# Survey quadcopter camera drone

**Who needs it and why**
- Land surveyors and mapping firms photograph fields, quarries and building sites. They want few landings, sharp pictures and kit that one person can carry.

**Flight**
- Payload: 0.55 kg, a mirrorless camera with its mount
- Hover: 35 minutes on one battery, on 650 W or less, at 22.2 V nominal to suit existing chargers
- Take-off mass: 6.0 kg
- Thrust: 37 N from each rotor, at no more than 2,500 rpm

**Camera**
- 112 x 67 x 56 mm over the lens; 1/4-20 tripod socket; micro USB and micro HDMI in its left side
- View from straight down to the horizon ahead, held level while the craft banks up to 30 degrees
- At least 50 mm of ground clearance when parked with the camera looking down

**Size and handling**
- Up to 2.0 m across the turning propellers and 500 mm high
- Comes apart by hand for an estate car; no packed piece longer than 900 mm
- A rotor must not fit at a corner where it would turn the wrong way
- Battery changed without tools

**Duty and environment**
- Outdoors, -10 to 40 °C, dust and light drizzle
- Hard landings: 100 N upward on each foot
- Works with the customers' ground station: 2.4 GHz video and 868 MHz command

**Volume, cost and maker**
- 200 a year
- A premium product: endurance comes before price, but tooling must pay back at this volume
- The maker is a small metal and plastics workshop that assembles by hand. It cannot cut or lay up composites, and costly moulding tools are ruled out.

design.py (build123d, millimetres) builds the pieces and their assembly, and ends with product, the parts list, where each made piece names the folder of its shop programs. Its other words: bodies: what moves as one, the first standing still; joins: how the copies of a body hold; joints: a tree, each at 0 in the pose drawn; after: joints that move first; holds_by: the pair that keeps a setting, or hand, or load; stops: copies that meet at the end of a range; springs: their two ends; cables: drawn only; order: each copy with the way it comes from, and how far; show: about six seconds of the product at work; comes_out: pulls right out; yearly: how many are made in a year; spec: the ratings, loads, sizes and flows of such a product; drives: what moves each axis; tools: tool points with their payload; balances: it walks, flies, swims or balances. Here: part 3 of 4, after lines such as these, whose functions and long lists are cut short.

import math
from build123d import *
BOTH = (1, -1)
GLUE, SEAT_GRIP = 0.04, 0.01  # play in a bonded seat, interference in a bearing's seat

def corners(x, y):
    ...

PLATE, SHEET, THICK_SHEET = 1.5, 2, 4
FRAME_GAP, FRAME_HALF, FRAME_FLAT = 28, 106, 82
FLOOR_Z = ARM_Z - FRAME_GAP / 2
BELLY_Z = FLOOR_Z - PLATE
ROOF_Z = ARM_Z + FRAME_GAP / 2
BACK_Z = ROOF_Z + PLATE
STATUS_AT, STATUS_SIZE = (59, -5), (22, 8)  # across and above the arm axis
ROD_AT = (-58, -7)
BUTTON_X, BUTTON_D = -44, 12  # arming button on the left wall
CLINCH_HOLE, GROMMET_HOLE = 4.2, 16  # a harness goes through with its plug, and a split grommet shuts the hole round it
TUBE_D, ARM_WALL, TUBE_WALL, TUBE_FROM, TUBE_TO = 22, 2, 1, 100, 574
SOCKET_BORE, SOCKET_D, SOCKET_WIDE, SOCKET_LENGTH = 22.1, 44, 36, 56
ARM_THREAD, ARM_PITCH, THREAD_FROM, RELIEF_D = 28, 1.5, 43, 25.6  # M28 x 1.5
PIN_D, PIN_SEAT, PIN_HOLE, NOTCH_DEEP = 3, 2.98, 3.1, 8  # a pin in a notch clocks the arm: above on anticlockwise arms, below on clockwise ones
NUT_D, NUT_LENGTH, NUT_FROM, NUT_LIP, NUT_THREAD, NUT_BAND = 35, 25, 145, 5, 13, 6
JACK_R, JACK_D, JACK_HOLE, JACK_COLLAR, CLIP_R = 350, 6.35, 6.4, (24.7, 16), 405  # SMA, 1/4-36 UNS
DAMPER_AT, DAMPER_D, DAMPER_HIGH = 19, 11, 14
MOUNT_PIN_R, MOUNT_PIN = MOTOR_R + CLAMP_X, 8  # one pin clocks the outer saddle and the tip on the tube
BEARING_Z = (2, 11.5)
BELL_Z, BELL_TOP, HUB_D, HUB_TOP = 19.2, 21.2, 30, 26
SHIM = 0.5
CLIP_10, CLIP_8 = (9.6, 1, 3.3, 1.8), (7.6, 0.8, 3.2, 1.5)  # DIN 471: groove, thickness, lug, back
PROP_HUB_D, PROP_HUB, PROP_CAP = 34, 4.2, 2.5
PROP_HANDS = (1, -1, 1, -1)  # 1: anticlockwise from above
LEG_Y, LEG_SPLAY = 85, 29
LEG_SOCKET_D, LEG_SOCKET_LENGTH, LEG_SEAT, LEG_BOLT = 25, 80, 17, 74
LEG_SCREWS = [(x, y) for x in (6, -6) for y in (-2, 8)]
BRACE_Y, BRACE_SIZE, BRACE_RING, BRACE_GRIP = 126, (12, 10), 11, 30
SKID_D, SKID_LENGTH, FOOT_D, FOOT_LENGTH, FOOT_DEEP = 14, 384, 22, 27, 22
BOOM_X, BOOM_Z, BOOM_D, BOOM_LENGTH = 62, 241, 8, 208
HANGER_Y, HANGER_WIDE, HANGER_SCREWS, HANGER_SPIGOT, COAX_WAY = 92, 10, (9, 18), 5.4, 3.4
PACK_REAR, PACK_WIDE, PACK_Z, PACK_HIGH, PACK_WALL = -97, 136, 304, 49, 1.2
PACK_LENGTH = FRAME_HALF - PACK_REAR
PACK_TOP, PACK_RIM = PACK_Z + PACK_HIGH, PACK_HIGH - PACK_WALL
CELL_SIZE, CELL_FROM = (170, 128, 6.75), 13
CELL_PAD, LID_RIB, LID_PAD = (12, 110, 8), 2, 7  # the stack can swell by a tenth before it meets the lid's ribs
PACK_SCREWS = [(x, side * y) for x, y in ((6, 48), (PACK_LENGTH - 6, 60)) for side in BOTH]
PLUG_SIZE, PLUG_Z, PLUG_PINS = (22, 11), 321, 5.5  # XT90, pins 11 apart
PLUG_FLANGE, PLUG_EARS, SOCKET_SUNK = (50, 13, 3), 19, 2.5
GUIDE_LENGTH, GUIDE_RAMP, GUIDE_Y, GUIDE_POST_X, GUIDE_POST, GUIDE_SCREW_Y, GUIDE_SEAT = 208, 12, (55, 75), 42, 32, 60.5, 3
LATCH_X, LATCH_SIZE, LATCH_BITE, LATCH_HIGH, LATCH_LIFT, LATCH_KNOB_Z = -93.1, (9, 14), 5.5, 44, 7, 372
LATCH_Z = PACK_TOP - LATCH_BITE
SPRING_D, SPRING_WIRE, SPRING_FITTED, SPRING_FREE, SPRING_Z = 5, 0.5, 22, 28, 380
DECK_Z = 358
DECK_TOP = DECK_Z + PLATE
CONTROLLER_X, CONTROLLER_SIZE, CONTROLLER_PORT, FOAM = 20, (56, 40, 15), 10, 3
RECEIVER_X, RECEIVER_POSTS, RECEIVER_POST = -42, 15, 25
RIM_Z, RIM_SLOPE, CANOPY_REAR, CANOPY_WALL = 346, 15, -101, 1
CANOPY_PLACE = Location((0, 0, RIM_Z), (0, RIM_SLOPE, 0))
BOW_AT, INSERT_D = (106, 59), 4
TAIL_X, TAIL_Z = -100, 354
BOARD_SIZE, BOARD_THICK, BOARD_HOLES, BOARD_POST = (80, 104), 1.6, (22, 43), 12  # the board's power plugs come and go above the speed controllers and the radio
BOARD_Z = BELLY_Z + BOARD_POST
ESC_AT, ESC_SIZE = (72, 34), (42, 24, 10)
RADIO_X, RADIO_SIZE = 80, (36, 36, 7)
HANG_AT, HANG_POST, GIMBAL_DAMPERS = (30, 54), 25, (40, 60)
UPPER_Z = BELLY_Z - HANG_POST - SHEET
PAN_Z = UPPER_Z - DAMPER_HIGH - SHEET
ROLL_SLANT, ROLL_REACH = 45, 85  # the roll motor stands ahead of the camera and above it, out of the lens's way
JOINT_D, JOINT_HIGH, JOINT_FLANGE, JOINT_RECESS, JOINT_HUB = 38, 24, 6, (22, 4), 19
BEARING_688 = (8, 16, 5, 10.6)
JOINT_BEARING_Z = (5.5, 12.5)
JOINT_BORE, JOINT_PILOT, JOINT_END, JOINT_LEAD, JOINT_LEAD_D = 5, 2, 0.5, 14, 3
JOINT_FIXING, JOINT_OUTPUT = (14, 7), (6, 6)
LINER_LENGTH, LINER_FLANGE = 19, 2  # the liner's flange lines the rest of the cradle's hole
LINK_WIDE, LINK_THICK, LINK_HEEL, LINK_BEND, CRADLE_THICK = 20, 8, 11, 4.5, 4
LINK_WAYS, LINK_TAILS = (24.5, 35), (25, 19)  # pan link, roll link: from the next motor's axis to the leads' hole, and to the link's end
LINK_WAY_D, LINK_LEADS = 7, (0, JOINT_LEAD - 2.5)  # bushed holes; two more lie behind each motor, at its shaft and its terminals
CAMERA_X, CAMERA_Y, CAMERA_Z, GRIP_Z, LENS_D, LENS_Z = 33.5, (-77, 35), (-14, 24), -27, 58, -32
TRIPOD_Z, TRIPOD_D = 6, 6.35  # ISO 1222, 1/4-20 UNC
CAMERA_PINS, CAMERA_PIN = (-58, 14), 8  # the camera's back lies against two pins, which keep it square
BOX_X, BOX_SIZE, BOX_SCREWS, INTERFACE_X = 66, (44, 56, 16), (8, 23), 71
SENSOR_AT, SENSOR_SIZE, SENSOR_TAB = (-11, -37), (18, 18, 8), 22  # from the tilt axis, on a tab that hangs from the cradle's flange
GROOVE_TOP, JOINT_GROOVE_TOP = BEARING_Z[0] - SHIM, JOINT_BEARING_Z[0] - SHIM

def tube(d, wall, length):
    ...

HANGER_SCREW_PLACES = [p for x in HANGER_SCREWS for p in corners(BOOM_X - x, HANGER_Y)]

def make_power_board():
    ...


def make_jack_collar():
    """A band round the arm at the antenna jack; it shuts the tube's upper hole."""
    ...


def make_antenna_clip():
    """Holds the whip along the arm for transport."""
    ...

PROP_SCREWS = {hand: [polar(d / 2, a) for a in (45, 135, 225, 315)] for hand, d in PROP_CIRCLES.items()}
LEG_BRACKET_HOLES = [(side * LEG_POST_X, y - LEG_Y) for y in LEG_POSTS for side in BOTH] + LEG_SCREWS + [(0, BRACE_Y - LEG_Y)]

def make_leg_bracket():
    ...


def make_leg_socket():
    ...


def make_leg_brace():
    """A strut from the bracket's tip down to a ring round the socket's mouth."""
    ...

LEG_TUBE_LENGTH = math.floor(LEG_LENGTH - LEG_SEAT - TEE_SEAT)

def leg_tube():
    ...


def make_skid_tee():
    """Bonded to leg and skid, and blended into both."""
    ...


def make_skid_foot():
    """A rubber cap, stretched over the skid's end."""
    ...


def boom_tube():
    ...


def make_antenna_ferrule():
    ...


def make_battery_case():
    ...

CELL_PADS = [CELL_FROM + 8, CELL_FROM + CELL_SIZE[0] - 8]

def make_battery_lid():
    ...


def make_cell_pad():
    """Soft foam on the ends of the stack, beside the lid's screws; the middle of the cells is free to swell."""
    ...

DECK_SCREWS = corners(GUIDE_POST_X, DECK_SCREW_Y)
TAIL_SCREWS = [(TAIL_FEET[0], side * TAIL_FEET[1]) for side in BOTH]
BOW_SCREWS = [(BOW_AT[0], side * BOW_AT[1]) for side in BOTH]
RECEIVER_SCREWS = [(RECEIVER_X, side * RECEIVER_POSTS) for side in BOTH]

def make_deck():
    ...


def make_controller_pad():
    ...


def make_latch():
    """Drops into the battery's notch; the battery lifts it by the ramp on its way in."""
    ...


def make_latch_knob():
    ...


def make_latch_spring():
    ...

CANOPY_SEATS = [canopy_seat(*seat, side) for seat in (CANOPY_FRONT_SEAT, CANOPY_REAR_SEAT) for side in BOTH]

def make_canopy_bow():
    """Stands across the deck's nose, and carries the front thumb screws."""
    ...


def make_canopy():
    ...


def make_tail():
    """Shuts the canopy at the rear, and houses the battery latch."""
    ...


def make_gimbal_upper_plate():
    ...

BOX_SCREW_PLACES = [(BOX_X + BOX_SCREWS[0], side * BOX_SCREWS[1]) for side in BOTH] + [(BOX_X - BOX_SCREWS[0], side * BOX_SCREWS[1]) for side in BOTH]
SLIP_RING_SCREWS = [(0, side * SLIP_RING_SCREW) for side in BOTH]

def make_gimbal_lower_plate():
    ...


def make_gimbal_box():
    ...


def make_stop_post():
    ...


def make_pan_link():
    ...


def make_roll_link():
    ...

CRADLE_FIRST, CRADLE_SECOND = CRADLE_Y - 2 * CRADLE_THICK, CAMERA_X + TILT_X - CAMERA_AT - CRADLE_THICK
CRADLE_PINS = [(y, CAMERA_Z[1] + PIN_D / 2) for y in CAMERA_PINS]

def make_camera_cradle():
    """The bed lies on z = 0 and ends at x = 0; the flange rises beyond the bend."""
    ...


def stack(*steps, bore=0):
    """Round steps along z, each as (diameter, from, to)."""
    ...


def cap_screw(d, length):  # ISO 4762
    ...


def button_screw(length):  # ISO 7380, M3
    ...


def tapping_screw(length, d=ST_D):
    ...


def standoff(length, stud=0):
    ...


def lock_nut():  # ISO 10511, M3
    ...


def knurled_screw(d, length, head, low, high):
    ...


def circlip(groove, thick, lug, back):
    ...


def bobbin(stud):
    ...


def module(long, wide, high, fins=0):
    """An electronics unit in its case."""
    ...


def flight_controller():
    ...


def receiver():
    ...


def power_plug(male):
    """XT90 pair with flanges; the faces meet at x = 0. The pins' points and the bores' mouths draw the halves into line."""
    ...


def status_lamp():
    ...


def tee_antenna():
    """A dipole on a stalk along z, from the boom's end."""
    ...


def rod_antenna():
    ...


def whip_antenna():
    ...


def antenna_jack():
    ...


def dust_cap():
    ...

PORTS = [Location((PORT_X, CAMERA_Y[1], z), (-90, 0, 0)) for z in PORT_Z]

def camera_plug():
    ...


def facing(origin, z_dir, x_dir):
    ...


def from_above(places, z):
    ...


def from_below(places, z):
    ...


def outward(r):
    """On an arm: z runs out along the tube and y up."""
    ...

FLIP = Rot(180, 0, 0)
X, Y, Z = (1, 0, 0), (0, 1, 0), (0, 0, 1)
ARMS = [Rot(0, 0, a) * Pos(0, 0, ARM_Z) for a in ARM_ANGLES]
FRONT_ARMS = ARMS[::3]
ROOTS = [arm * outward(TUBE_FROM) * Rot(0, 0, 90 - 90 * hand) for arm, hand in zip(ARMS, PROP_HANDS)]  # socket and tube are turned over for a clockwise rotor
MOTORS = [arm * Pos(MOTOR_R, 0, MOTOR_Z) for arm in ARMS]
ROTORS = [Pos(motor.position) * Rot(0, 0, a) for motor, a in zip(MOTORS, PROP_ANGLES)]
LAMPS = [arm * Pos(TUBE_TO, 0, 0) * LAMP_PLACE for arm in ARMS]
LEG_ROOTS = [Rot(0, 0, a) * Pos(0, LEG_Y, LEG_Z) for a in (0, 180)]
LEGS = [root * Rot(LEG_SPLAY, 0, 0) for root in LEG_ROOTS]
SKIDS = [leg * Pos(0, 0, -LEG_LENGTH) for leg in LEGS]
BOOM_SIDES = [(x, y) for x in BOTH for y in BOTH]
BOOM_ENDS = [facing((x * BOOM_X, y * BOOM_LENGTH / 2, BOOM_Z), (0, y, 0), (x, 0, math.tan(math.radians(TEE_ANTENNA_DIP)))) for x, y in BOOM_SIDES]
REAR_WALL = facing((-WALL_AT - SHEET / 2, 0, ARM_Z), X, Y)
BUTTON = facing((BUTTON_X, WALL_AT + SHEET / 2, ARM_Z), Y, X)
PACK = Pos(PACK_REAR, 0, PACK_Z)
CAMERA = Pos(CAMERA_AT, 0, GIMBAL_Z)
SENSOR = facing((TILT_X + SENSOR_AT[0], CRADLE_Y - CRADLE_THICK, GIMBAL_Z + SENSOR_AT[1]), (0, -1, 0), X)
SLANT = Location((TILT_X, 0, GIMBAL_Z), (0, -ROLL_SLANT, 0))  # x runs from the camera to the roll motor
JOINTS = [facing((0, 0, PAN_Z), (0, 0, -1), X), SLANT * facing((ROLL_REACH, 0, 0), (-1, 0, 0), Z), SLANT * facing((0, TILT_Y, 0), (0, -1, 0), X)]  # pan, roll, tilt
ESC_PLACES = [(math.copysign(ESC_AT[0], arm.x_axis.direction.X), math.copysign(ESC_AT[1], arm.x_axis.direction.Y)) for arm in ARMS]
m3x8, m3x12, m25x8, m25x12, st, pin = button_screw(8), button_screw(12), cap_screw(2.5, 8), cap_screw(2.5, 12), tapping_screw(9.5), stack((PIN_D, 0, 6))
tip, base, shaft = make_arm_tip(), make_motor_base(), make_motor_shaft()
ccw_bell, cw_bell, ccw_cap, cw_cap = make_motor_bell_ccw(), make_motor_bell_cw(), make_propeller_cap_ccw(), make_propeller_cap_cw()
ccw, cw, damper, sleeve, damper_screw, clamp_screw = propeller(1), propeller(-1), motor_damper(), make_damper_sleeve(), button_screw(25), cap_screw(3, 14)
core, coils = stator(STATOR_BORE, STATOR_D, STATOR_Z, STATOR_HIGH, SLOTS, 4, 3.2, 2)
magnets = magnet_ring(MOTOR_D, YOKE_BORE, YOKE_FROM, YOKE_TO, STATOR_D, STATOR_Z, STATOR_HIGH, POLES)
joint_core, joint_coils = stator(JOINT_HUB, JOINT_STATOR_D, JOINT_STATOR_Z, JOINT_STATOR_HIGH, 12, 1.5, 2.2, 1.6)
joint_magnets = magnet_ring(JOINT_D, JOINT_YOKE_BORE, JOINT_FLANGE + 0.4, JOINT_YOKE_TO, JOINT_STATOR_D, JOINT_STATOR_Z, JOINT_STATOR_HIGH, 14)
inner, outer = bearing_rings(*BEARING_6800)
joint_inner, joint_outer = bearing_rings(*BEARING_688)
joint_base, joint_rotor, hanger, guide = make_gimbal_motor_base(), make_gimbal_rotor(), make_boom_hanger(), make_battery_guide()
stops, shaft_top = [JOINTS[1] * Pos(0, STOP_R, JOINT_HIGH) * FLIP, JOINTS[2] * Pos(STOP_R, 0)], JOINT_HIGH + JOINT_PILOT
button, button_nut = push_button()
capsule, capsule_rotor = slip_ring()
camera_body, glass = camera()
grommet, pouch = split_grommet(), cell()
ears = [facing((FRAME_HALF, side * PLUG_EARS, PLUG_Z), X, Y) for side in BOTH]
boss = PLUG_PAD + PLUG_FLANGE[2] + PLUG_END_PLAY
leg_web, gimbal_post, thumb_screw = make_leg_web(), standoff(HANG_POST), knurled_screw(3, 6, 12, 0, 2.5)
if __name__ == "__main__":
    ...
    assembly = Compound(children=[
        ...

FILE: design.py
        *[arm * Pos(JACK_R, 0, -TUBE_D / 2) * antenna_jack() for arm in FRONT_ARMS],  # Antenna jack
        *[arm * outward(JACK_R) * make_jack_collar() for arm in FRONT_ARMS],  # Jack collar
        ARMS[3] * Pos(JACK_R, 0, -TUBE_D / 2 - 12) * whip_antenna(),  # Whip antenna-1
        ARMS[0] * Pos(JACK_R, 0, -TUBE_D / 2 - 12) * dust_cap(),  # Antenna jack cap-1
        ARMS[3] * outward(CLIP_R) * make_antenna_clip(),  # Antenna clip-1

        *[motor * base for motor in MOTORS],  # Motor base
        *[motor * core for motor in MOTORS],  # Motor stator
        *[motor * coils for motor in MOTORS],  # Motor winding
        *[motor * Pos(0, 0, z) * outer for motor in MOTORS for z in BEARING_Z],  # Motor bearing outer ring
        *[motor * Pos(0, 0, z) * inner for motor in MOTORS for z in BEARING_Z],  # Motor bearing inner ring
        *[rotor * magnets for rotor in ROTORS],  # Motor magnet ring
        *[rotor * ccw_bell for rotor in ROTORS[::2]],  # Motor bell CCW
        *[rotor * cw_bell for rotor in ROTORS[1::2]],  # Motor bell CW
        *[rotor * shaft for rotor in ROTORS],  # Motor shaft
        *[rotor * Pos(0, 0, GROOVE_TOP) * stack((13, 0, SHIM), bore=10.05) for rotor in ROTORS],  # Motor shim
        *[rotor * Pos(0, 0, GROOVE_TOP - CLIP_10[1]) * circlip(*CLIP_10) for rotor in ROTORS],  # Motor circlip
        *[rotor * Pos(0, 0, HUB_TOP) * ccw for rotor in ROTORS[::2]],  # Propeller CCW
        *[rotor * Pos(0, 0, HUB_TOP) * cw for rotor in ROTORS[1::2]],  # Propeller CW
        *[rotor * Pos(0, 0, HUB_TOP + PROP_HUB) * ccw_cap for rotor in ROTORS[::2]],  # Propeller cap CCW
        *[rotor * Pos(0, 0, HUB_TOP + PROP_HUB) * cw_cap for rotor in ROTORS[1::2]],  # Propeller cap CW
        *[rotor * place * m3x12 for rotor, hand in zip(ROTORS, PROP_HANDS) for place in from_above(PROP_SCREWS[hand], HUB_TOP + PROP_HUB + PROP_CAP)],  # Propeller screw, thread lock

        *[root * make_leg_bracket() for root in LEG_ROOTS],  # Leg bracket
        *[root * place * m3x12 for root in LEG_ROOTS for place in from_below(LEG_BRACKET_HOLES[:4], 0) + from_above(LEG_SCREWS, THICK_SHEET)],  # Leg screw, thread lock
        *[leg * make_leg_socket() for leg in LEGS],  # Leg socket
        *[root * make_leg_brace() for root in LEG_ROOTS],  # Leg brace
        *[root * Pos(0, BRACE_Y - LEG_Y, THICK_SHEET) * tapping_screw(13) for root in LEG_ROOTS],  # Brace screw
        *[leg * Location((BRACE_GRIP / 2, 0, -LEG_BOLT), (0, 90, 0)) * cap_screw(3, 35) for leg in LEGS],  # Leg bolt
        *[leg * Location((-BRACE_GRIP / 2, 0, -LEG_BOLT), (0, -90, 0)) * lock_nut() for leg in LEGS],  # Leg nut
        *[leg * Pos(0, 0, -LEG_SEAT) * FLIP * leg_tube() for leg in LEGS],  # Leg tube
        *[skid * make_skid_tee() for skid in SKIDS],  # Skid tee
        *[skid * outward(-SKID_LENGTH / 2) * tube(SKID_D, TUBE_WALL, SKID_LENGTH) for skid in SKIDS],  # Skid tube
        *[skid * Rot(0, 0, a) * outward(SKID_LENGTH / 2 - FOOT_DEEP) * make_skid_foot() for skid in SKIDS for a in (0, 180)],  # Skid foot

        *[facing((x * BOOM_X, -BOOM_LENGTH / 2, BOOM_Z), Y, (-1, 0, 0)) * boom_tube() for x in BOTH],  # Boom tube
        *[facing((x * BOOM_X, y * HANGER_Y, BOOM_Z), Z, (x, 0, 0)) * hanger for x, y in BOOM_SIDES],  # Boom hanger
        *[place * st for place in from_above(HANGER_SCREW_PLACES, FLOOR_Z)],  # Hanger screw
        *[end * Pos(0, 0, -6) * make_antenna_ferrule() for end in BOOM_ENDS],  # Antenna ferrule
        *[end * tee_antenna() for end in BOOM_ENDS],  # Tee antenna
        REAR_WALL * Pos(*ROD_AT) * FLIP * rod_antenna(),  # Rod antenna-1
        REAR_WALL * Pos(*ROD_AT, SHEET) * m3x8,  # Rod antenna screw, nylon patch-1
        REAR_WALL * Pos(*STATUS_AT, SHEET) * status_lamp(),  # Status lamp-1
        BUTTON * button,  # Arming button-1
        BUTTON * button_nut,  # Arming button nut-1

        *[place * stack((CLINCH_HOLE, 0, BOARD_POST), bore=3) for place in from_above(corners(*BOARD_HOLES), BELLY_Z)],  # Board standoff
        Pos(0, 0, BOARD_Z) * make_power_board(),  # Power board-1
        *[place * button_screw(6) for place in from_above(corners(*BOARD_HOLES), BOARD_Z + BOARD_THICK)],  # Board screw, thread lock
        *[place * module(*ESC_SIZE, 5) for place in from_above(ESC_PLACES, FLOOR_Z)],  # Speed controller
        Pos(RADIO_X, 0, FLOOR_Z) * module(*RADIO_SIZE),  # Video radio-1
        Pos(-RADIO_X, 0, FLOOR_Z) * module(*RADIO_SIZE),  # Command radio-1
        Pos(FRAME_HALF, 0, PLUG_Z) * power_plug(True),  # Battery plug-1
        *[ear * Pos(0, 0, boss) * stack((12, 0, 1), bore=4.3) for ear in ears],  # Plug washer
        *[ear * Pos(0, 0, at) * st for at in (boss + 1, -SOCKET_SUNK) for ear in ears],  # Plug screw

        *[Rot(0, 0, a) * Pos(0, 0, BACK_Z) * guide for a in (0, 180)],  # Battery guide
        *[place * m3x8 for place in from_above(corners(GUIDE_POST_X, GUIDE_SCREW_Y), BACK_Z + GUIDE_SEAT)],  # Guide screw, thread lock
        PACK * make_battery_case(),  # Battery case-1
        PACK * make_battery_lid(),  # Battery lid-1
        *[PACK * place * st for place in from_above(PACK_SCREWS, PACK_RIM - LID_PAD + 2.5)],  # Lid screw
        *[PACK * Pos(CELL_FROM + CELL_SIZE[0] / 2, 0, PACK_WALL + k * CELL_SIZE[2]) * pouch for k in range(6)],  # Battery cell
        *[PACK * Pos(x, 0, PACK_RIM - CELL_PAD[2]) * make_cell_pad() for x in CELL_PADS],  # Cell pad
        PACK * facing((PACK_LENGTH - PACK_WALL, 0, 34), (-1, 0, 0), Y) * module(96, 16, 5),  # Battery protection-1
        Pos(FRAME_HALF, 0, PLUG_Z) * power_plug(False),  # Battery socket-1

        Pos(0, 0, DECK_Z) * make_deck(),  # Deck-1
        *[place * st for place in from_above(DECK_SCREWS, DECK_TOP) + from_below(TAIL_SCREWS + BOW_SCREWS, DECK_Z)],  # Deck screw
        Pos(CONTROLLER_X, 0, DECK_TOP) * make_controller_pad(),  # Controller pad-1
        Pos(CONTROLLER_X, 0, DECK_TOP + FOAM) * flight_controller(),  # Flight controller-1
        *[place * standoff(RECEIVER_POST, 6) for place in from_above(RECEIVER_SCREWS, DECK_TOP)],  # Receiver standoff
        Pos(RECEIVER_X, 0, DECK_TOP + RECEIVER_POST) * receiver(),  # Satellite receiver-1
        *[place * gimbal_post for place in from_above(corners(*HANG_AT), BELLY_Z - HANG_POST)],  # Gimbal standoff
        *[place * m3x8 for place in from_below(RECEIVER_SCREWS, DECK_Z) + from_above(corners(*HANG_AT), FLOOR_Z) + from_below(corners(*HANG_AT), UPPER_Z)],  # Standoff screw, thread lock
        Pos(TAIL_X, 0, TAIL_Z) * make_tail(),  # Tail-1
        Pos(BOW_AT[0], 0, DECK_TOP) * make_canopy_bow(),  # Canopy bow-1
        *[seat * stack((INSERT_D, -6, 0), bore=3) for seat in CANOPY_SEATS],  # Canopy insert
        Pos(LATCH_X, 0, LATCH_Z) * make_latch(),  # Latch-1
        Pos(TAIL_X - 0.3, 0, LATCH_KNOB_Z) * make_latch_knob(),  # Latch knob-1
        Pos(LATCH_X, 0, SPRING_Z) * make_latch_spring(),  # Latch spring-1
        CANOPY_PLACE * make_canopy(),  # Canopy-1
        *[seat * Pos(0, 0, CANOPY_WALL) * thumb_screw for seat in CANOPY_SEATS],  # Canopy thumb screw

        Pos(0, 0, UPPER_Z) * make_gimbal_upper_plate(),  # Gimbal upper plate-1
        *[place * bobbin(7) for place in from_below(corners(*GIMBAL_DAMPERS), UPPER_Z)],  # Gimbal damper
        *[place * button_screw(6) for place in from_above(corners(*GIMBAL_DAMPERS), UPPER_Z + SHEET)],  # Gimbal damper screw, thread lock
        *[place * lock_nut() for place in from_below(corners(*GIMBAL_DAMPERS), PAN_Z)],  # Gimbal damper nut
        Pos(0, 0, PAN_Z) * make_gimbal_lower_plate(),  # Gimbal lower plate-1
        Pos(BOX_X, 0, PAN_Z) * make_gimbal_box(),  # Gimbal box-1
        Pos(BOX_X, 0, PAN_Z - BOX_SIZE[2] + 1.5) * module(38, 34, 6),  # Gimbal controller-1
        Pos(INTERFACE_X, 0, PAN_Z - BOX_SIZE[2] + 7.5) * module(24, 30, 5),  # Camera interface-1
        *[place * st for place in from_above(BOX_SCREW_PLACES, PAN_Z + SHEET)],  # Box screw
        Pos(0, 0, PAN_Z + SHEET) * capsule,  # Slip ring-1
        Pos(0, 0, PAN_Z + SHEET) * capsule_rotor,  # Slip ring rotor-1
        *[place * cap_screw(2, 4) for place in from_above(SLIP_RING_SCREWS, PAN_Z + 2 * SHEET)],  # Slip ring screw, nylon patch
        *[joint * joint_base for joint in JOINTS],  # Gimbal motor base
        *[joint * joint_core for joint in JOINTS],  # Gimbal stator
        *[joint * joint_coils for joint in JOINTS],  # Gimbal winding
        *[joint * joint_magnets for joint in JOINTS],  # Gimbal magnet ring
        *[joint * joint_rotor for joint in JOINTS],  # Gimbal rotor
        *[joint * Pos(0, 0, z) * joint_outer for joint in JOINTS for z in JOINT_BEARING_Z],  # Gimbal bearing outer ring
        *[joint * Pos(0, 0, z) * joint_inner for joint in JOINTS for z in JOINT_BEARING_Z],  # Gimbal bearing inner ring
        *[joint * stack((JOINT_BORE - 0.1, shaft_top - LINER_LENGTH, shaft_top), (7.8, shaft_top, shaft_top + LINER_FLANGE), bore=4) for joint in JOINTS],  # Shaft liner
        *[joint * Pos(JOINT_LEAD, 0, 0) * stack((JOINT_LEAD_D, 0, JOINT_FLANGE), bore=2) for joint in JOINTS],  # Lead sleeve
        *[joint * Pos(0, 0, JOINT_GROOVE_TOP) * stack((10.6, 0, SHIM), bore=8.05) for joint in JOINTS],  # Gimbal shim
        *[joint * Pos(0, 0, JOINT_GROOVE_TOP - CLIP_8[1]) * circlip(*CLIP_8) for joint in JOINTS],  # Gimbal circlip
        *[joint * stack((12, 0.9, 3.7), bore=8 + GLUE) for joint in JOINTS],  # Encoder magnet
        *[joint * stack((JOINT_RECESS[0] - 0.2, 1, JOINT_RECESS[1]), bore=13) for joint in JOINTS],  # Encoder reader
        *[JOINTS[0] * place * cap_screw(2.5, 6) for place in from_below(corners(*JOINT_FIXING), -SHEET)],  # Pan motor screw, thread lock
        *[joint * place * m25x12 for joint in JOINTS[:2] for place in from_above(corners(*JOINT_OUTPUT), JOINT_HIGH + LINK_THICK)],  # Link screw, thread lock
        *[joint * place * m25x12 for joint in JOINTS[1:] for place in from_below(corners(*JOINT_FIXING), -LINK_THICK)],  # Link screw, thread lock
        *[JOINTS[2] * place * m25x8 for place in from_above(corners(*JOINT_OUTPUT), JOINT_HIGH + CRADLE_THICK)],  # Cradle screw, thread lock
        facing((0, 0, PAN_Z - JOINT_HIGH), (0, -1, 0), X) * make_pan_link(),  # Pan link-1
        SLANT * facing((ROLL_REACH - JOINT_HIGH, 0, 0), (0, 0, -1), Y) * make_roll_link(),  # Roll link-1
        *[joint * stack((BEARING_688[0], shaft_top + LINER_FLANGE, JOINT_HIGH + LINK_THICK), bore=6) for joint in JOINTS[:2]],  # Hub bush
        *[joint * Pos(at, 0) * stack((LINK_WAY_D - 0.1, -LINK_THICK, 0), bore=6) for joint, way in zip(JOINTS[1:], LINK_WAYS) for at in (*LINK_LEADS, way)],  # Link bush
        *[place * make_stop_post() for place in stops],  # Stop post
        *[place * Pos(0, 0, -LINK_THICK) * FLIP * button_screw(16) for place in stops],  # Stop screw, thread lock
        CAMERA * facing((-CAMERA_X - CRADLE_THICK, CRADLE_FIRST, 0), X, Y) * make_camera_cradle(),  # Camera cradle-1
        *[CAMERA * facing((-CAMERA_X - CRADLE_THICK, y, z), X, Y) * stack((PIN_D, 0, CAMERA_PIN)) for y, z in CRADLE_PINS],  # Cradle pin
        SENSOR * module(*SENSOR_SIZE),  # Camera inertial sensor-1
        CAMERA * PORTS[0] * camera_plug(),  # Camera control plug-1
        CAMERA * PORTS[1] * camera_plug(),  # Camera picture plug-1
        CAMERA * camera_body,  # Camera-1
        CAMERA * glass,  # Camera lens glass-1
        CAMERA * facing((-CAMERA_X - CRADLE_THICK, 0, TRIPOD_Z), (-1, 0, 0), Y) * knurled_screw(TRIPOD_D, 9, 18, 0, 3),  # Camera screw-1
    ])


# ---------------------------------------------------------------- the product

def copy(name, k=0):
    return f"{name}-{k + 1}"


def copies(name, count, k=0):
    """The k-th set of so many copies."""
    return [copy(name, k * count + i) for i in range(count)]


def made(folder, material, finish, **more):
    return {"folder": folder, "material": material, "finish": finish, **more}


def unit(name, material, finish, grams, *threads):
    return {"bought": name, "material": material, "finish": finish, "grams": grams, **({"threads": list(threads)} if threads else {})}


def carbon_tube(d, wall, length, work):
    grams = 1.55e-3 * math.pi * wall * (d - wall) * length
    return unit(f"carbon fibre tube {d} x {d - 2 * wall} x {length}, roll-wrapped, ground outside, 110 GPa along its length, {work}", "carbon fibre laminate", CARBON, round(grams, 1))


def standard(name, finish="blackened stainless steel"):
    return {"bought": name, "finish": finish}


def thread(male, start, end, d=3, pitch=0.5):
    return {"male": male, "d": d, "pitch": pitch, "from": list(start), "to": list(end)}


def on_axis(male, start, end, d=3, pitch=0.5):
    return thread(male, (0, 0, start), (0, 0, end), d, pitch)


ALLOY, SOFT_ALLOY, BLACK, PLASTIC, ORANGE = "aluminium 6061-T6", "aluminium 5052-H32", "black anodised", "black plastic", "#f0561e paint"

CARBON = "#1c1d1f plastic"
LIFT_MOTOR = "frameless brushless outrunner motor 7708, 24 slots, 28 poles, 150 KV, 30 A"
GIMBAL_MOTOR = "frameless brushless gimbal motor 3108, 12 slots, 14 poles, 12 V, 0.15 N m, peak 0.2 N m at 1.5 A"
ENCODER = "magnetic encoder ring and reader 22, bore 8, absolute 14 bit"
SLIP_RING = "capsule slip ring 12.4, 30 ways, 2 A, rated for HDMI"
BUTTON_UNIT = "panel push button 12 mm, momentary, flush, 2 A"
CAMERA_UNIT = "mirrorless camera 24 megapixel with 20 mm lens"

PIECES = {
    "Bottom plate": made("bottom_plate", ALLOY, BLACK),
    "Top plate": made("top_plate", ALLOY, BLACK),
    "Hatch": made("hatch", "ASA", PLASTIC),
    "Right wall": made("right_wall", "ASA", PLASTIC),
    "Left wall": made("left_wall", "ASA", PLASTIC),
    "Rear wall": made("rear_wall", "ASA", PLASTIC),
    "Nose": made("nose", "PA12", PLASTIC),
    "Arm socket": made("arm_socket", ALLOY, BLACK, threads=[on_axis(True, THREAD_FROM, SOCKET_LENGTH, ARM_THREAD, ARM_PITCH)]),
    "Arm nut": made("arm_nut", ALLOY, BLACK, threads=[on_axis(False, 0, NUT_THREAD, ARM_THREAD, ARM_PITCH)]),
    "Arm ring": made("arm_ring", ALLOY, BLACK),
    "Jack collar": made("jack_collar", "PA12", PLASTIC),
    "Motor saddle": made("motor_saddle", ALLOY, BLACK),
    "Motor cap": made("motor_cap", ALLOY, BLACK),
    "Motor plate": made("motor_plate", ALLOY, BLACK),
    "Damper sleeve": made("damper_sleeve", ALLOY, BLACK),
    "Arm tip": made("arm_tip", "PA12", PLASTIC),
    "Lamp board": made("lamp_board", "FR4", "white plastic"),
    "Lamp lens": made("lamp_lens", "acrylic", "white plastic"),
    "Antenna clip": made("antenna_clip", "PA12", ORANGE),
    "Motor base": made("motor_base", ALLOY, BLACK),
    "Motor bell CCW": made("motor_bell_ccw", ALLOY, BLACK),
    "Motor bell CW": made("motor_bell_cw", ALLOY, BLACK),
    "Motor shaft": made("motor_shaft", "stainless steel 420", "stainless steel"),
    "Propeller cap CCW": made("propeller_cap_ccw", ALLOY, BLACK),
    "Propeller cap CW": made("propeller_cap_cw", ALLOY, BLACK),
    "Leg bracket": made("leg_bracket", ALLOY, BLACK),
    "Leg socket": made("leg_socket", ALLOY, BLACK),
    "Leg brace": made("leg_brace", "PA12", ORANGE),
    "Skid tee": made("skid_tee", "PA12", PLASTIC),
    "Skid foot": made("skid_foot", "rubber EPDM", "black rubber"),
    "Boom hanger": made("boom_hanger", "PA12", PLASTIC),
    "Antenna ferrule": made("antenna_ferrule", ALLOY, "#5e2624 paint"),
    "Power board": made("power_board", "FR4", PLASTIC),
    "Battery guide": made("battery_guide", "PA12", "dark grey plastic"),
    "Battery case": made("battery_case", "PA12", "dark grey plastic"),
    "Battery lid": made("battery_lid", "PA12", "dark grey plastic"),
    "Cell pad": made("cell_pad", "foam", "grey foam"),
    "Deck": made("deck", ALLOY, BLACK),
    "Controller pad": made("controller_pad", "foam", "grey foam"),
    "Tail": made("tail", "PA12", PLASTIC),
    "Canopy bow": made("canopy_bow", "PA12", PLASTIC),
    "Latch": made("latch", "PA12", PLASTIC),
    "Latch knob": made("latch_knob", "PA12", "dark grey plastic"),
    "Latch spring": made("latch_spring", "stainless steel 304", "stainless steel"),
    "Canopy": made("canopy", "ASA", "#f0561e plastic"),
    "Gimbal upper plate": made("gimbal_upper_plate", ALLOY, BLACK),
    "Gimbal lower plate": made("gimbal_lower_plate", ALLOY, BLACK),
    "Gimbal box": made("gimbal_box", "PA12", PLASTIC),
    "Gimbal motor base": made("gimbal_motor_base", ALLOY, BLACK),
    "Gimbal rotor": made("gimbal_rotor", "aluminium 7075-T6", BLACK),
    "Stop post": made("stop_post", ALLOY, BLACK),
    "Pan link": made("pan_link", ALLOY, BLACK),
    "Roll link": made("roll_link", ALLOY, BLACK),
    "Camera cradle": made("camera_cradle", SOFT_ALLOY, BLACK),
    "Leg web": made("leg_web", ALLOY, BLACK),

    "Front arm tube": carbon_tube(TUBE_D, ARM_WALL, TUBE_TO - TUBE_FROM, "cut, notched and drilled for a jack by its supplier"),
    "Rear arm tube": carbon_tube(TUBE_D, ARM_WALL, TUBE_TO - TUBE_FROM, "cut, notched and drilled by its supplier"),
    "Leg tube": carbon_tube(TUBE_D, TUBE_WALL, LEG_TUBE_LENGTH, "cut and drilled by its supplier"),
    "Skid tube": carbon_tube(SKID_D, TUBE_WALL, SKID_LENGTH, "cut by its supplier"),
    "Boom tube": carbon_tube(BOOM_D, TUBE_WALL, BOOM_LENGTH, "cut and drilled by its supplier"),
    "Propeller CCW": unit("carbon propeller 28 x 9.2 inch, anticlockwise, balanced, 12 mm pilot and four holes on 20", "carbon fibre laminate", CARBON, 85),
    "Propeller CW": unit("carbon propeller 28 x 9.2 inch, clockwise, balanced, 12 mm pilot and four holes on 22", "carbon fibre laminate", CARBON, 85),
    "Arm plug": unit("round blind-mate plug for an 18 mm bore, 3 pins of 40 A, 2 of 1 A and a coaxial one", "nylon with gilt brass pins", PLASTIC, 7),
    "Arm outlet": unit("round blind-mate socket with flange, floating contacts, 3 of 40 A, 2 of 1 A and a coaxial one", "nylon with gilt brass contacts", PLASTIC, 7),
    "Motor stator": unit(LIFT_MOTOR, "laminated silicon steel", "steel", 72),
    "Motor winding": unit(LIFT_MOTOR, "enamelled copper", "copper", 38),
    "Motor magnet ring": unit(LIFT_MOTOR, "steel ring with neodymium magnets", "#2b2b2e paint", 72),
    "Gimbal stator": unit(GIMBAL_MOTOR, "laminated silicon steel", "steel", 16),
    "Gimbal winding": unit(GIMBAL_MOTOR, "enamelled copper", "copper", 11),
    "Gimbal magnet ring": unit(GIMBAL_MOTOR, "steel ring with neodymium magnets", "#2b2b2e paint", 25),
    "Encoder magnet": unit(ENCODER, "neodymium", "nickel", 1.3),
    "Encoder reader": unit(ENCODER, "potted circuit board", "green plastic", 1.5),
    "Slip ring": unit(SLIP_RING, "plastic", PLASTIC, 7),
    "Slip ring rotor": unit(SLIP_RING, "plastic", PLASTIC, 1),
    "Camera": unit(CAMERA_UNIT, "magnesium and plastic", "#2a2b2f plastic", 405, thread(False, (-CAMERA_X, 0, TRIPOD_Z), (7 - CAMERA_X, 0, TRIPOD_Z), TRIPOD_D, 1.27)),
    "Camera lens glass": unit(CAMERA_UNIT, "glass", "#4a463c plastic", 6),
    "Camera screw": unit("camera screw 1/4-20 x 9, flat knurled head", "stainless steel 304", "stainless steel", 7, on_axis(True, 0, -9, TRIPOD_D, 1.27)),
    "Camera inertial sensor": unit("inertial sensor in a case, 6 axes, 3.3 V", "plastic", PLASTIC, 2.5),
    "Gimbal controller": unit("gimbal controller, 3 axes with encoder inputs, supply 11 to 26 V, 12 V and 1.5 A to a motor", "circuit board", "blue plastic", 10),
    "Camera interface": unit("camera interface, supply 11 to 26 V: USB power 5 V 1.5 A, shutter release, HDMI to composite video", "circuit board", "green plastic", 6),
    "Camera control plug": unit("micro USB plug, right-angled, for power and shutter release", "plastic", PLASTIC, 1.5),
    "Camera picture plug": unit("micro HDMI plug, right-angled, on a micro-coaxial lead", "plastic", PLASTIC, 1.5),
    "Speed controller": unit("brushless speed controller 6S, 40 A, with heat spreader", "aluminium", "grey anodised", 26),
    "Flight controller": unit("flight controller with inertial unit and barometer, 5 V 2.5 W", "plastic", "grey plastic", 35),
    "Satellite receiver": unit("GNSS receiver with compass and patch antenna, 5 V 0.5 W", "plastic", "white plastic", 33, *[thread(False, (0, side * RECEIVER_POSTS, 0), (0, side * RECEIVER_POSTS, 7)) for side in BOTH]),
    "Video radio": unit("video radio 2.4 GHz, 12 V 6 W, four antenna sockets", "aluminium", "blue anodised", 18),
    "Command radio": unit("command and telemetry radio 868 MHz, 12 V 2 W, three antenna sockets", "aluminium", "red anodised", 16),
    "Tee antenna": unit("T dipole antenna 2.4 GHz on a 6 mm stalk", "plastic", PLASTIC, 5),
    "Rod antenna": unit("quarter-wave rod antenna 868 MHz, 86 mm, with pigtail", "plastic", PLASTIC, 6, on_axis(False, 0, 8)),
    "Whip antenna": unit("half-wave whip antenna 868 MHz, 154 mm, SMA", "plastic", PLASTIC, 9, on_axis(False, 0, -5.5, JACK_D, 0.706)),
    "Antenna jack": unit("SMA bulkhead jack", "brass", "gold", 3, on_axis(True, -12, -17, JACK_D, 0.706)),
    "Antenna jack cap": unit("SMA dust cap", "brass", "gold", 1.7, on_axis(False, 0, -5.5, JACK_D, 0.706)),
    "Status lamp": unit("addressable LED status lamp 22 x 8, 5 V 0.3 W", "plastic", "white plastic", 2),
    "Arming button": unit(BUTTON_UNIT, "stainless steel 304", "stainless steel", 5.8, on_axis(True, 0, -12, BUTTON_D, 0.75)),
    "Arming button nut": unit(BUTTON_UNIT, "nickel brass", "nickel", 1.1, on_axis(False, -SHEET, -SHEET - 3, BUTTON_D, 0.75)),
    "Battery cell": unit("lithium polymer pouch cell 3.7 V 22 Ah, 170 x 128 x 6.7", "laminated foil", "aluminium", 305),
    "Battery protection": unit("battery protection board 6S 100 A with balancer, fuse and thermistor", "circuit board", "green plastic", 18),
    "Battery plug": unit("XT90 panel plug with flange, male, 90 A", "nylon", "yellow plastic", 9),
    "Battery socket": unit("XT90-S anti-spark panel socket with flange, female, 90 A", "nylon", "yellow plastic", 9),
    "Motor damper": {**unit("silicone isolating grommet 11 x 20, bore 5, for a 7 mm hole in a 3 mm plate, 70 Shore A", "silicone", "#b8605c rubber", 1.4), "flexible": True},
    "Gimbal damper": unit("silicone bobbin mount 11 x 14 M3, stud 7 mm and tapped hole", "silicone on steel ends", "black rubber", 2.5, on_axis(False, 0, 6), on_axis(True, DAMPER_HIGH, DAMPER_HIGH + 7)),
    "Grommet": {**unit("split rubber grommet for a 16 mm hole, 16 x 5, 1.5 mm panel", "rubber", "black rubber", 0.8), "flexible": True},
    "Gimbal standoff": unit("hexagon standoff M3 x 25, female-female, aluminium", "aluminium", BLACK, 1.4, on_axis(False, 0, 10), on_axis(False, HANG_POST, HANG_POST - 10)),
    "Receiver standoff": unit("hexagon standoff M3 x 25, male-female, aluminium", "aluminium", BLACK, 1.7, on_axis(False, 0, 10), on_axis(True, RECEIVER_POST, RECEIVER_POST + 6)),
    "Canopy thumb screw": unit("knurled thumb screw M3 x 6, low, head 12 x 2.5, nylon patch", "aluminium", BLACK, 0.8, on_axis(True, 0, -6)),
    "Shaft liner": unit("nylon screw insulator 4 x 4.9 x 19, flange 7.8 x 2", "nylon", PLASTIC, 0.22),
    "Lead sleeve": unit("silicone sleeving 2 x 3, 6 long", "silicone", "black rubber", 0.03),
    "Hub bush": unit("silicone sleeving 6 x 8, 4 long", "silicone", "black rubber", 0.1),
    "Link bush": unit("silicone sleeving 6 x 7, 8 long", "silicone", "black rubber", 0.09),
    "Motor shim": unit("shim ring 10 x 13 x 0.5", "stainless steel", "stainless steel", 0.2),
    "Gimbal shim": unit("shim ring 8 x 10.6 x 0.5", "stainless steel", "stainless steel", 0.15),
    "Motor circlip": unit("shaft circlip DIN 471 10 x 1, groove 9.6 x 1.1", "spring steel", "blackened spring steel", 0.43),
    "Gimbal circlip": unit("shaft circlip DIN 471 8 x 0.8, groove 7.6 x 0.9", "spring steel", "blackened spring steel", 0.2),
    **{f"Motor bearing {ring} ring": standard("BEARING 6800", "steel") for ring in ("inner", "outer")},  # shielded and greased: 6800-ZZ
    **{f"Gimbal bearing {ring} ring": standard("BEARING 688", "steel") for ring in ("inner", "outer")},  # shielded and greased: 688-ZZ
    **{f"{use} screw, thread lock": standard(size) for use, size in (
        ("Frame", "ISO7380 M3x8"), ("Saddle", "ISO7380 M3x8"), ("Guide", "ISO7380 M3x8"), ("Standoff", "ISO7380 M3x8"), ("Board", "ISO7380 M3x6"), ("Gimbal damper", "ISO7380 M3x6"), ("Motor damper", "ISO7380 M3x25"),
        ("Propeller", "ISO7380 M3x12"), ("Leg", "ISO7380 M3x12"), ("Pan motor", "ISO4762 M2.5x6"), ("Stop", "ISO7380 M3x16"), ("Cradle", "ISO4762 M2.5x8"), ("Link", "ISO4762 M2.5x12"),
        ("Outlet", "ISO4762 M2.5x8"))},
    **{f"{use} screw": standard("TAPPING 2.9x9.5") for use in ("Nose", "Hanger", "Lid", "Deck", "Box", "Plug")},
    "Clamp screw, thread lock": standard("ISO4762 M3x14", "stainless steel"),
    "Lens screw": standard("TAPPING 2.2x6.5"),
    "Brace screw": standard("TAPPING 2.9x13"),
    "Rod antenna screw, nylon patch": standard("ISO7380 M3x8"),
    "Hatch screw, nylon patch": standard("ISO7380 M3x6"),
    "Plug washer": unit("large washer ISO 7093 4.3 x 12 x 1", "stainless steel", "stainless steel", 0.8),
    "Slip ring screw, nylon patch": standard("ISO4762 M2x4"),
    "Leg bolt": standard("ISO4762 M3x35"),
    "Leg nut": standard("ISO10511 M3"),
    "Gimbal damper nut": standard("ISO10511 M3"),
    "Nut O-ring": {**standard("ORING 22x1.5", "black rubber"), "material": "rubber EPDM"},
    **{f"{use} pin": standard(f"ISO2338 3x{long}", "stainless steel") for use, long in (("Socket", 6), ("Ring", 6), ("Mount", MOUNT_PIN), ("Cradle", CAMERA_PIN))},
    "Clinch nut": standard("CLINCH M3", "zinc steel"),
    "Board standoff": standard(f"STANDOFF M3x{BOARD_POST}", "zinc steel"),
    "Canopy insert": standard("INSERT M3x6", "brass"),
}

TUBES = ["Front arm tube-1", "Rear arm tube-1", "Rear arm tube-2", "Front arm tube-2"]
BELLS, PROPELLERS, PROP_CAPS = ([f"{piece} {hand}-{n}" for n in (1, 2) for hand in ("CCW", "CW")] for piece in ("Motor bell", "Propeller", "Propeller cap"))
JACKS = {0: ("Jack collar-1", "Antenna jack-1"), 3: ("Jack collar-2", "Antenna jack-2")}
CAMERA_PLUGS = ["Camera control plug-1", "Camera picture plug-1"]
LINK_SCREW, LEG_SCREW = "Link screw, thread lock", "Leg screw, thread lock"


def lift_rotor(k):
    return [BELLS[k], *[copy(name, k) for name in ("Motor magnet ring", "Motor shaft", "Motor shim", "Motor circlip")], PROP_CAPS[k], PROPELLERS[k],
            *copies("Motor bearing inner ring", 2, k), *copies("Propeller screw, thread lock", 4, k)]


def gimbal_rotor(k):
    return [*[copy(name, k) for name in ("Gimbal rotor", "Gimbal magnet ring", "Gimbal shim", "Gimbal circlip", "Shaft liner", "Encoder magnet")], *copies("Gimbal bearing inner ring", 2, k)]


def gimbal_stator(k):
    return [*[copy(name, k) for name in ("Gimbal motor base", "Gimbal stator", "Gimbal winding", "Lead sleeve", "Encoder reader")], *copies("Gimbal bearing outer ring", 2, k)]


BODIES = {
    "frame": ["Bottom plate-1"],
    **{f"rotor {k + 1}": lift_rotor(k) for k in range(4)},
    "pan link": [*gimbal_rotor(0), "Slip ring rotor-1", "Pan link-1", "Hub bush-1", *copies("Link bush", 3), *gimbal_stator(1), *copies(LINK_SCREW, 4, 0), *copies(LINK_SCREW, 4, 2)],
    "roll link": [*gimbal_rotor(1), "Roll link-1", "Hub bush-2", *copies("Link bush", 3, 1), *copies("Stop post", 2), *copies("Stop screw, thread lock", 2), *gimbal_stator(2), *copies(LINK_SCREW, 4, 1), *copies(LINK_SCREW, 4, 3)],
    "camera": [*gimbal_rotor(2), "Camera cradle-1", "Camera-1", "Camera lens glass-1", "Camera screw-1", "Camera inertial sensor-1", *CAMERA_PLUGS, *copies("Cradle pin", 2),
               *copies("Cradle screw, thread lock", 4)],
    "battery": ["Battery case-1", "Battery lid-1", "Battery protection-1", "Battery socket-1", *copies("Cell pad", 2), *copies("Battery cell", 6), *copies("Lid screw", 4), *copies("Plug screw", 2, 1)],
    "latch": ["Latch-1", "Latch knob-1"],
}


def motor_joins(k, kind, base, shaft, bell, ring):
    base, shaft = copy(base, k), copy(shaft, k)
    return [[copy(f"{kind} stator", k), base, "glue"], [copy(f"{kind} magnet ring", k), bell, ring], [copy(f"{kind} circlip", k), shaft, "snap"],
            *[[race, base, "press"] for race in copies(f"{kind} bearing outer ring", 2, k)], *[[race, shaft, "press"] for race in copies(f"{kind} bearing inner ring", 2, k)]]


def arm_joins(k):
    return [[copy("Socket pin", k), copy("Arm socket", k), "press"], [copy("Ring pin", k), copy("Arm ring", k), "press"],
            *[[copy(piece, k), TUBES[k], "glue"] for piece in ("Arm plug", "Arm ring", "Mount pin", "Arm tip")],
            *[[damper, copy("Motor plate", k), "snap"] for damper in copies("Motor damper", 4, k)],
            [copy("Lamp board", k), copy("Arm tip", k), "glue"], [copy("Lamp lens", k), copy("Arm tip", k), "glue"], [copy("Motor shaft", k), BELLS[k], "press"],
            [copy("Speed controller", k), "Bottom plate-1", "glue"]]


# The lift motors' magnet rings are pressed on with retaining compound.
JOINS = [
    *[join for k in range(4) for join in motor_joins(k, "Motor", "Motor base", "Motor shaft", BELLS[k], "press") + arm_joins(k)],
    *[join for k in range(3) for join in motor_joins(k, "Gimbal", "Gimbal motor base", "Gimbal rotor", copy("Gimbal rotor", k), "glue")],
    *[[copy(piece, k), copy(seat, k), "glue"] for k in range(3) for piece, seat in (("Encoder magnet", "Gimbal rotor"), ("Shaft liner", "Gimbal rotor"), ("Encoder reader", "Gimbal motor base"))],
    *[[copy("Lead sleeve", k), copy("Gimbal motor base", k), "press"] for k in range(3)],
    *[[bush, arm, "glue"] for k, arm in enumerate(("Pan link-1", "Roll link-1")) for bush in (copy("Hub bush", k), *copies("Link bush", 3, k))],
    *[[piece, TUBES[k], "glue"] for k, pieces in JACKS.items() for piece in pieces], ["Antenna clip-1", TUBES[3], "glue"],
    *[[copy(piece, k), copy("Skid tee", k), "glue"] for k in range(2) for piece in ("Leg tube", "Skid tube")],
    *[[copy("Skid foot", k), copy("Skid tube", k // 2), "press"] for k in range(4)],
    *[[copy(piece, k), copy("Boom tube", k // 2), "glue"] for k in range(4) for piece in ("Boom hanger", "Tee antenna", "Antenna ferrule")],
    *[[copy("Grommet", k), ("Bottom plate-1", "Top plate-1")[k // 2], "snap"] for k in range(4)],
    *[[nut, "Top plate-1", "press"] for nut in copies("Clinch nut", 10)], *[[post, "Bottom plate-1", "press"] for post in copies("Board standoff", 4)],
    *[[copy("Canopy insert", k), ("Canopy bow-1", "Tail-1")[k // 2], "press"] for k in range(4)],
    *[[f"{piece}-1", f"{seat}-1", "glue"] for piece, seat in (
        ("Status lamp", "Rear wall"), ("Video radio", "Bottom plate"), ("Command radio", "Bottom plate"), ("Camera interface", "Gimbal controller"),
        ("Battery protection", "Battery case"), ("Battery cell", "Battery case"), ("Controller pad", "Deck"), ("Flight controller", "Controller pad"),
        ("Latch knob", "Latch"), ("Camera lens glass", "Camera"), ("Gimbal controller", "Gimbal box"), ("Slip ring rotor", "Gimbal rotor"), ("Camera inertial sensor", "Camera cradle"))],
    *[[copy("Battery cell", k), copy("Battery cell", k + 1), "glue"] for k in range(5)], *[[pad, "Battery lid-1", "glue"] for pad in copies("Cell pad", 2)],
    *[[pin, "Camera cradle-1", "press"] for pin in copies("Cradle pin", 2)], *[[plug, "Camera-1", "press"] for plug in CAMERA_PLUGS],
]

HERE = Location()
ABOVE, BELOW, AHEAD, BEHIND, LEFT, RIGHT = Z, (0, 0, -1), X, (-1, 0, 0), Y, (0, -1, 0)


def turned(place, way):
    return [round(v, 4) for v in (place * Pos(*way)).position - place.position]


def put(names, way=None, travel=30, place=HERE):
    return {"put": [names] if isinstance(names, str) else names, **({"from": turned(place, way), "travel": travel} if way else {})}


def group(name, *steps):
    return {"group": name, "steps": list(steps)}


def motor_steps(k, kind, base, place, rotor_steps):
    """The rotor is pressed into the front bearing while the rear seat is empty: a tubular anvil passes through it, backs the inner ring and guides the shaft against the magnets' pull.
    The rear bearing follows under a sleeve that bears on both its rings, with the base screwed to the nest and the rotor on an anvil, so that no force passes through the balls.
    The shim is chosen to take up the end play, and the circlip shuts the stack."""
    rear, front = [[copy(f"{kind} bearing {ring} ring", 2 * k + i) for ring in ("outer", "inner")] for i in range(2)]
    rotor = f"{kind.lower()} rotor {k + 1}"
    return [put(copy(base, k)), put(front, ABOVE, 30, place), put([copy(f"{kind} stator", k), copy(f"{kind} winding", k)], ABOVE, 30, place),
            group(rotor, *rotor_steps), put(f"@{rotor}", ABOVE, 40, place), put(rear, BELOW, 30, place),
            put(copy(f"{kind} shim", k), BELOW, 15, place), put(copy(f"{kind} circlip", k), BELOW, 15, place)]


def socket_steps(k):
    root = ROOTS[k]
    return [group(f"socket {k + 1}", put(copy("Arm socket", k)), put(copy("Socket pin", k), LEFT, 15, root), put(copy("Arm outlet", k), BELOW, 15, root),
                  put(copies("Outlet screw, thread lock", 2, k), BELOW, 15, root)), put(f"@socket {k + 1}", ABOVE, 40)]


def arm_steps(k):
    """Each rotor is balanced to grade G2.5, with putty inside the bell's skirt, before it goes into its bearings. The leads are drawn through the tube before plug and tip are bonded in."""
    arm, n = ARMS[k], k + 1
    rotor = [put(BELLS[k]), put(copy("Motor shaft", k), ABOVE, 40), put(copy("Motor magnet ring", k), BELOW)]
    mount = group(f"mount {n}", put(copy("Motor plate", k)), put(copies("Motor saddle", 2, k), BELOW), put(copies("Saddle screw, thread lock", 4, k), ABOVE),
                  put(copies("Motor damper", 4, k), ABOVE), put(copies("Damper sleeve", 4, k), BELOW))
    motor = group(f"motor {n}", *motor_steps(k, "Motor", "Motor base", MOTORS[k], rotor), mount, put(f"@mount {n}", BELOW), put(copies("Motor damper screw, thread lock", 4, k), BELOW))
    tip = group(f"tip {n}", put(copy("Arm tip", k)), *[put(copy(piece, k), ABOVE, 15, LAMPS[k]) for piece in ("Lamp board", "Lamp lens", "Lens screw")])
    nut = group(f"nut {n}", put(copy("Arm nut", k)), put(copy("Nut O-ring", k), BEHIND, 30, arm))
    aerial = ([put(JACKS[k][0], AHEAD, 250, arm), put(JACKS[k][1], BELOW)] if k in JACKS else []) + [put("Antenna clip-1", AHEAD, 200, arm)] * (k == 3)
    return [group(f"arm {n}", put(TUBES[k]), put(copy("Arm ring", k), BEHIND, 80, arm), put(copy("Ring pin", k), AHEAD, 15, ROOTS[k]), nut, put(f"@nut {n}", AHEAD, 450, arm), *aerial,
                  put(copy("Arm plug", k), BEHIND, 20, arm), tip, put(f"@tip {n}", AHEAD, 30, arm), put(copy("Mount pin", k), ABOVE, 15),
                  motor, put(f"@motor {n}", ABOVE, 50), put(copies("Motor cap", 2, k), BELOW), put(copies("Clamp screw, thread lock", 4, k), BELOW, 40)),
            put(f"@arm {n}", AHEAD, 80, arm)]


def leg_root_steps(k):
    return [group(f"leg root {k + 1}", put(copy("Leg bracket", k)), put(copy("Leg socket", k), BELOW), put(copies(LEG_SCREW, 4, 2 * k + 1), ABOVE),
                  put(copy("Leg brace", k), BELOW, 90, LEGS[k]), put(copy("Brace screw", k), ABOVE)),
            put(f"@leg root {k + 1}", BELOW), put(copies(LEG_SCREW, 4, 2 * k), BELOW)]


def leg_steps(k):
    leg, feet = LEGS[k], copies("Skid foot", 2, k)
    return [group(f"leg {k + 1}", put(copy("Skid tee", k)), put(copy("Skid tube", k), AHEAD, 240), put(copy("Leg tube", k), ABOVE, 40, leg), put(feet[0], AHEAD, 30, leg), put(feet[1], BEHIND, 30, leg)),
            put(f"@leg {k + 1}", BELOW, 70, leg), put(copy("Leg bolt", k), AHEAD, 40, leg), put(copy("Leg nut", k), BEHIND, 15, leg)]


def boom_steps(k):
    ends = [put(copy(piece, 2 * k + i), way, 40) for piece in ("Boom hanger", "Antenna ferrule", "Tee antenna") for i, way in enumerate((LEFT, RIGHT))]
    return [group(f"boom {k + 1}", put(copy("Boom tube", k)), *ends), put(f"@boom {k + 1}", BELOW)]


def on_seats(name, *seats):
    return [put(copy(name, k), ABOVE, 20, CANOPY_SEATS[k]) for k in seats]


def joint_group(k, name):
    rotor = [put(copy("Gimbal rotor", k)), put(copy("Gimbal magnet ring", k), BELOW, 30, JOINTS[k]), put(copy("Shaft liner", k), ABOVE, 30, JOINTS[k])]
    return group(name, *motor_steps(k, "Gimbal", "Gimbal motor base", JOINTS[k], rotor),
                 put([copy(piece, k) for piece in ("Encoder magnet", "Encoder reader", "Lead sleeve")], BELOW, 15, JOINTS[k]))


FRAME_SCREWS, POST_SCREWS = copies("Frame screw, thread lock", 40), copies("Standoff screw, thread lock", 10)
GIMBAL_STEPS = [
    joint_group(0, "pan motor"), put("@pan motor"), put("Pan link-1", BELOW), put(copies(LINK_SCREW, 4, 0), BELOW), put("Hub bush-1", BELOW, 10), put(copies("Link bush", 3), AHEAD, 15, SLANT),
    joint_group(1, "roll motor"), put("@roll motor", BEHIND, 30, SLANT), put(copies(LINK_SCREW, 4, 2), AHEAD, 30, SLANT),
    group("camera arm", put("Roll link-1"), put("Hub bush-2", BEHIND, 10, SLANT), put(copies("Link bush", 3, 1), LEFT, 15),
          put("Stop post-1", AHEAD, 30, SLANT), put("Stop screw, thread lock-1", BEHIND, 20, SLANT), put("Stop post-2", RIGHT), put("Stop screw, thread lock-2", LEFT),
          joint_group(2, "tilt motor"), put("@tilt motor", RIGHT), put(copies(LINK_SCREW, 4, 3), LEFT)),
    put("@camera arm", BEHIND, 30, SLANT), put(copies(LINK_SCREW, 4, 1), BEHIND, 30, SLANT),
    group("cradle", put("Camera cradle-1"), put(copies("Cradle pin", 2), BEHIND, 15)), put("@cradle", RIGHT, 20), put(copies("Cradle screw, thread lock", 4), RIGHT), put("Camera inertial sensor-1", RIGHT),
    put("Gimbal lower plate-1", ABOVE), put(copies("Pan motor screw, thread lock", 4), ABOVE), put(["Slip ring-1", "Slip ring rotor-1"], ABOVE), put(copies("Slip ring screw, nylon patch", 2), ABOVE),
    group("box", put("Gimbal box-1"), put("Gimbal controller-1", ABOVE), put("Camera interface-1", ABOVE)), put("@box", AHEAD, 50), put(copies("Box screw", 4), ABOVE),
    put(copies("Gimbal damper", 4), ABOVE), put(copies("Gimbal damper nut", 4), BELOW), put("Gimbal upper plate-1", ABOVE), put(copies("Gimbal damper screw, thread lock", 4), ABOVE),
]
# Every plug on the distribution board, the gimbal's too, is mated while the roof is still off
ORDER = [
    put("Bottom plate-1"), put(copies("Board standoff", 4), BELOW), put(copies("Grommet", 2), ABOVE),
    put(copies("Gimbal standoff", 4), BELOW), put(POST_SCREWS[2:6], ABOVE),
    *[step for k in range(4) for step in socket_steps(k)], put(FRAME_SCREWS[:16], BELOW),
    *boom_steps(0), *boom_steps(1), put(copies("Hanger screw", 8), ABOVE),
    put(copies("Leg web", 4), ABOVE, 40), *leg_root_steps(0), *leg_root_steps(1),
    put([*copies("Speed controller", 4), "Video radio-1", "Command radio-1"], ABOVE, 40), put("Power board-1", ABOVE, 40), put(copies("Board screw, thread lock", 4), ABOVE),
    group("rear wall", put("Rear wall-1"), put("Status lamp-1", AHEAD), put("Rod antenna-1", BEHIND), put("Rod antenna screw, nylon patch-1", AHEAD)), put("@rear wall", ABOVE, 40),
    group("left wall", put("Left wall-1"), put("Arming button-1", LEFT), put("Arming button nut-1", RIGHT)), put("@left wall", ABOVE, 40), put("Right wall-1", ABOVE, 40),
    group("gimbal", *GIMBAL_STEPS), put("@gimbal", BELOW, 60), put(POST_SCREWS[6:], BELOW),
    group("roof", put("Top plate-1"), put(copies("Clinch nut", 10), BELOW)), put("@roof", ABOVE), put(FRAME_SCREWS[16:], ABOVE), put(copies("Grommet", 2, 1), ABOVE),
    put("Hatch-1", ABOVE), put(copies("Hatch screw, nylon patch", 6), ABOVE),
    group("nose", put("Nose-1"), put("Battery plug-1", AHEAD, 22), put(copies("Plug washer", 2), AHEAD, 15), put(copies("Plug screw", 2), AHEAD, 15)),
    put("@nose", AHEAD), put(copies("Nose screw", 2), ABOVE), put(copies("Nose screw", 2, 1), BELOW),
    put(copies("Battery guide", 2), ABOVE), put(copies("Guide screw, thread lock", 4), ABOVE, 70),
    group("deck", put("Deck-1"), group("bow", put("Canopy bow-1"), *on_seats("Canopy insert", 0, 1)), put("@bow", ABOVE), put(copies("Deck screw", 2, 3), BELOW),
          group("mast", put("Satellite receiver-1"), put(copies("Receiver standoff", 2), BELOW)), put("@mast", ABOVE), put(POST_SCREWS[:2], BELOW),
          put("Controller pad-1", ABOVE), put("Flight controller-1", ABOVE),
          group("tail", put("Tail-1"), *on_seats("Canopy insert", 2, 3), put("Latch spring-1", BELOW, 60), put("Latch-1", BELOW, 50), put("Latch knob-1", BEHIND)),
          put("@tail", BEHIND, 50), put(copies("Deck screw", 2, 2), BELOW)),
    put("@deck", ABOVE), put(copies("Deck screw", 4), ABOVE),
    put(["Camera-1", "Camera lens glass-1"], BELOW, 70), put("Camera screw-1", BEHIND), put(CAMERA_PLUGS, LEFT, 6),
    *leg_steps(0), *leg_steps(1), *[step for k in range(4) for step in arm_steps(k)], put(["Whip antenna-1", "Antenna jack cap-1"], BELOW),
    put("Canopy-1", ABOVE, 130, CANOPY_PLACE), *on_seats("Canopy thumb screw", *range(4)),
    put(PROPELLERS, ABOVE), put(PROP_CAPS, ABOVE), put(copies("Propeller screw, thread lock", 16), ABOVE),
    group("battery", put("Battery case-1"), put("Battery socket-1", AHEAD), put(copies("Plug screw", 2, 1), AHEAD), put("Battery protection-1", ABOVE),
          *[put(cell, ABOVE, 50) for cell in copies("Battery cell", 6)], group("lid", put("Battery lid-1"), put(copies("Cell pad", 2), BELOW)), put("@lid", ABOVE), put(copies("Lid screw", 4), ABOVE)),
    {**put("@battery", BEHIND, PACK_LENGTH + 10), "aside": {name: [0, 0, LATCH_LIFT] for name in BODIES["latch"]}},
]


def lead(d, finish, *points, body="frame", bend=3.1):
    """A cable through the corners of its way, each rounded to `bend` diameters. A name among the points changes the body that carries it."""
    way = []
    for point in points:
        if isinstance(point, str):
            body = point
        else:
            way.append((body, Vector(point)))
    runs = [(b - a).normalized() for (_, a), (_, b) in zip(way, way[1:])]
    through = [(*way[0], runs[0])]
    for (on, corner), before, after in zip(way[1:], runs, runs[1:]):
        back = bend * d * math.tan(math.radians(before.get_angle(after)) / 2)
        through += [(on, corner - before * back, before), (on, corner + after * back, after)]
    through.append((*way[-1], runs[-1]))
    apart = [p for p, q in zip(through, through[1:]) if (p[1] - q[1]).length > 0.5] + through[-1:]
    return {"d": d, "finish": f"{finish} rubber", "through": [[on, [round(v, 2) for v in at], [round(v, 3) for v in along]] for on, at, along in apart]}


def within(place, *points):
    return [(place * Pos(*point)).position for point in points]


BOARD_TOP = BOARD_Z + BOARD_THICK
PLUG_TOP, LOOM_Z, ESC_Z, COAX_Z = BOARD_TOP + 4, ROOF_Z - 5, FLOOR_Z + 6, FLOOR_Z + 2.8
BOARD_END, ESC_END = BOARD_SIZE[0] / 2, ESC_AT[0] - ESC_SIZE[0] / 2
RADIO_END = RADIO_X - RADIO_SIZE[0] / 2


def rise(x, y, top=LOOM_Z):
    """Out of an upright socket on the distribution board."""
    return (x, y, PLUG_TOP), (x, y, top)
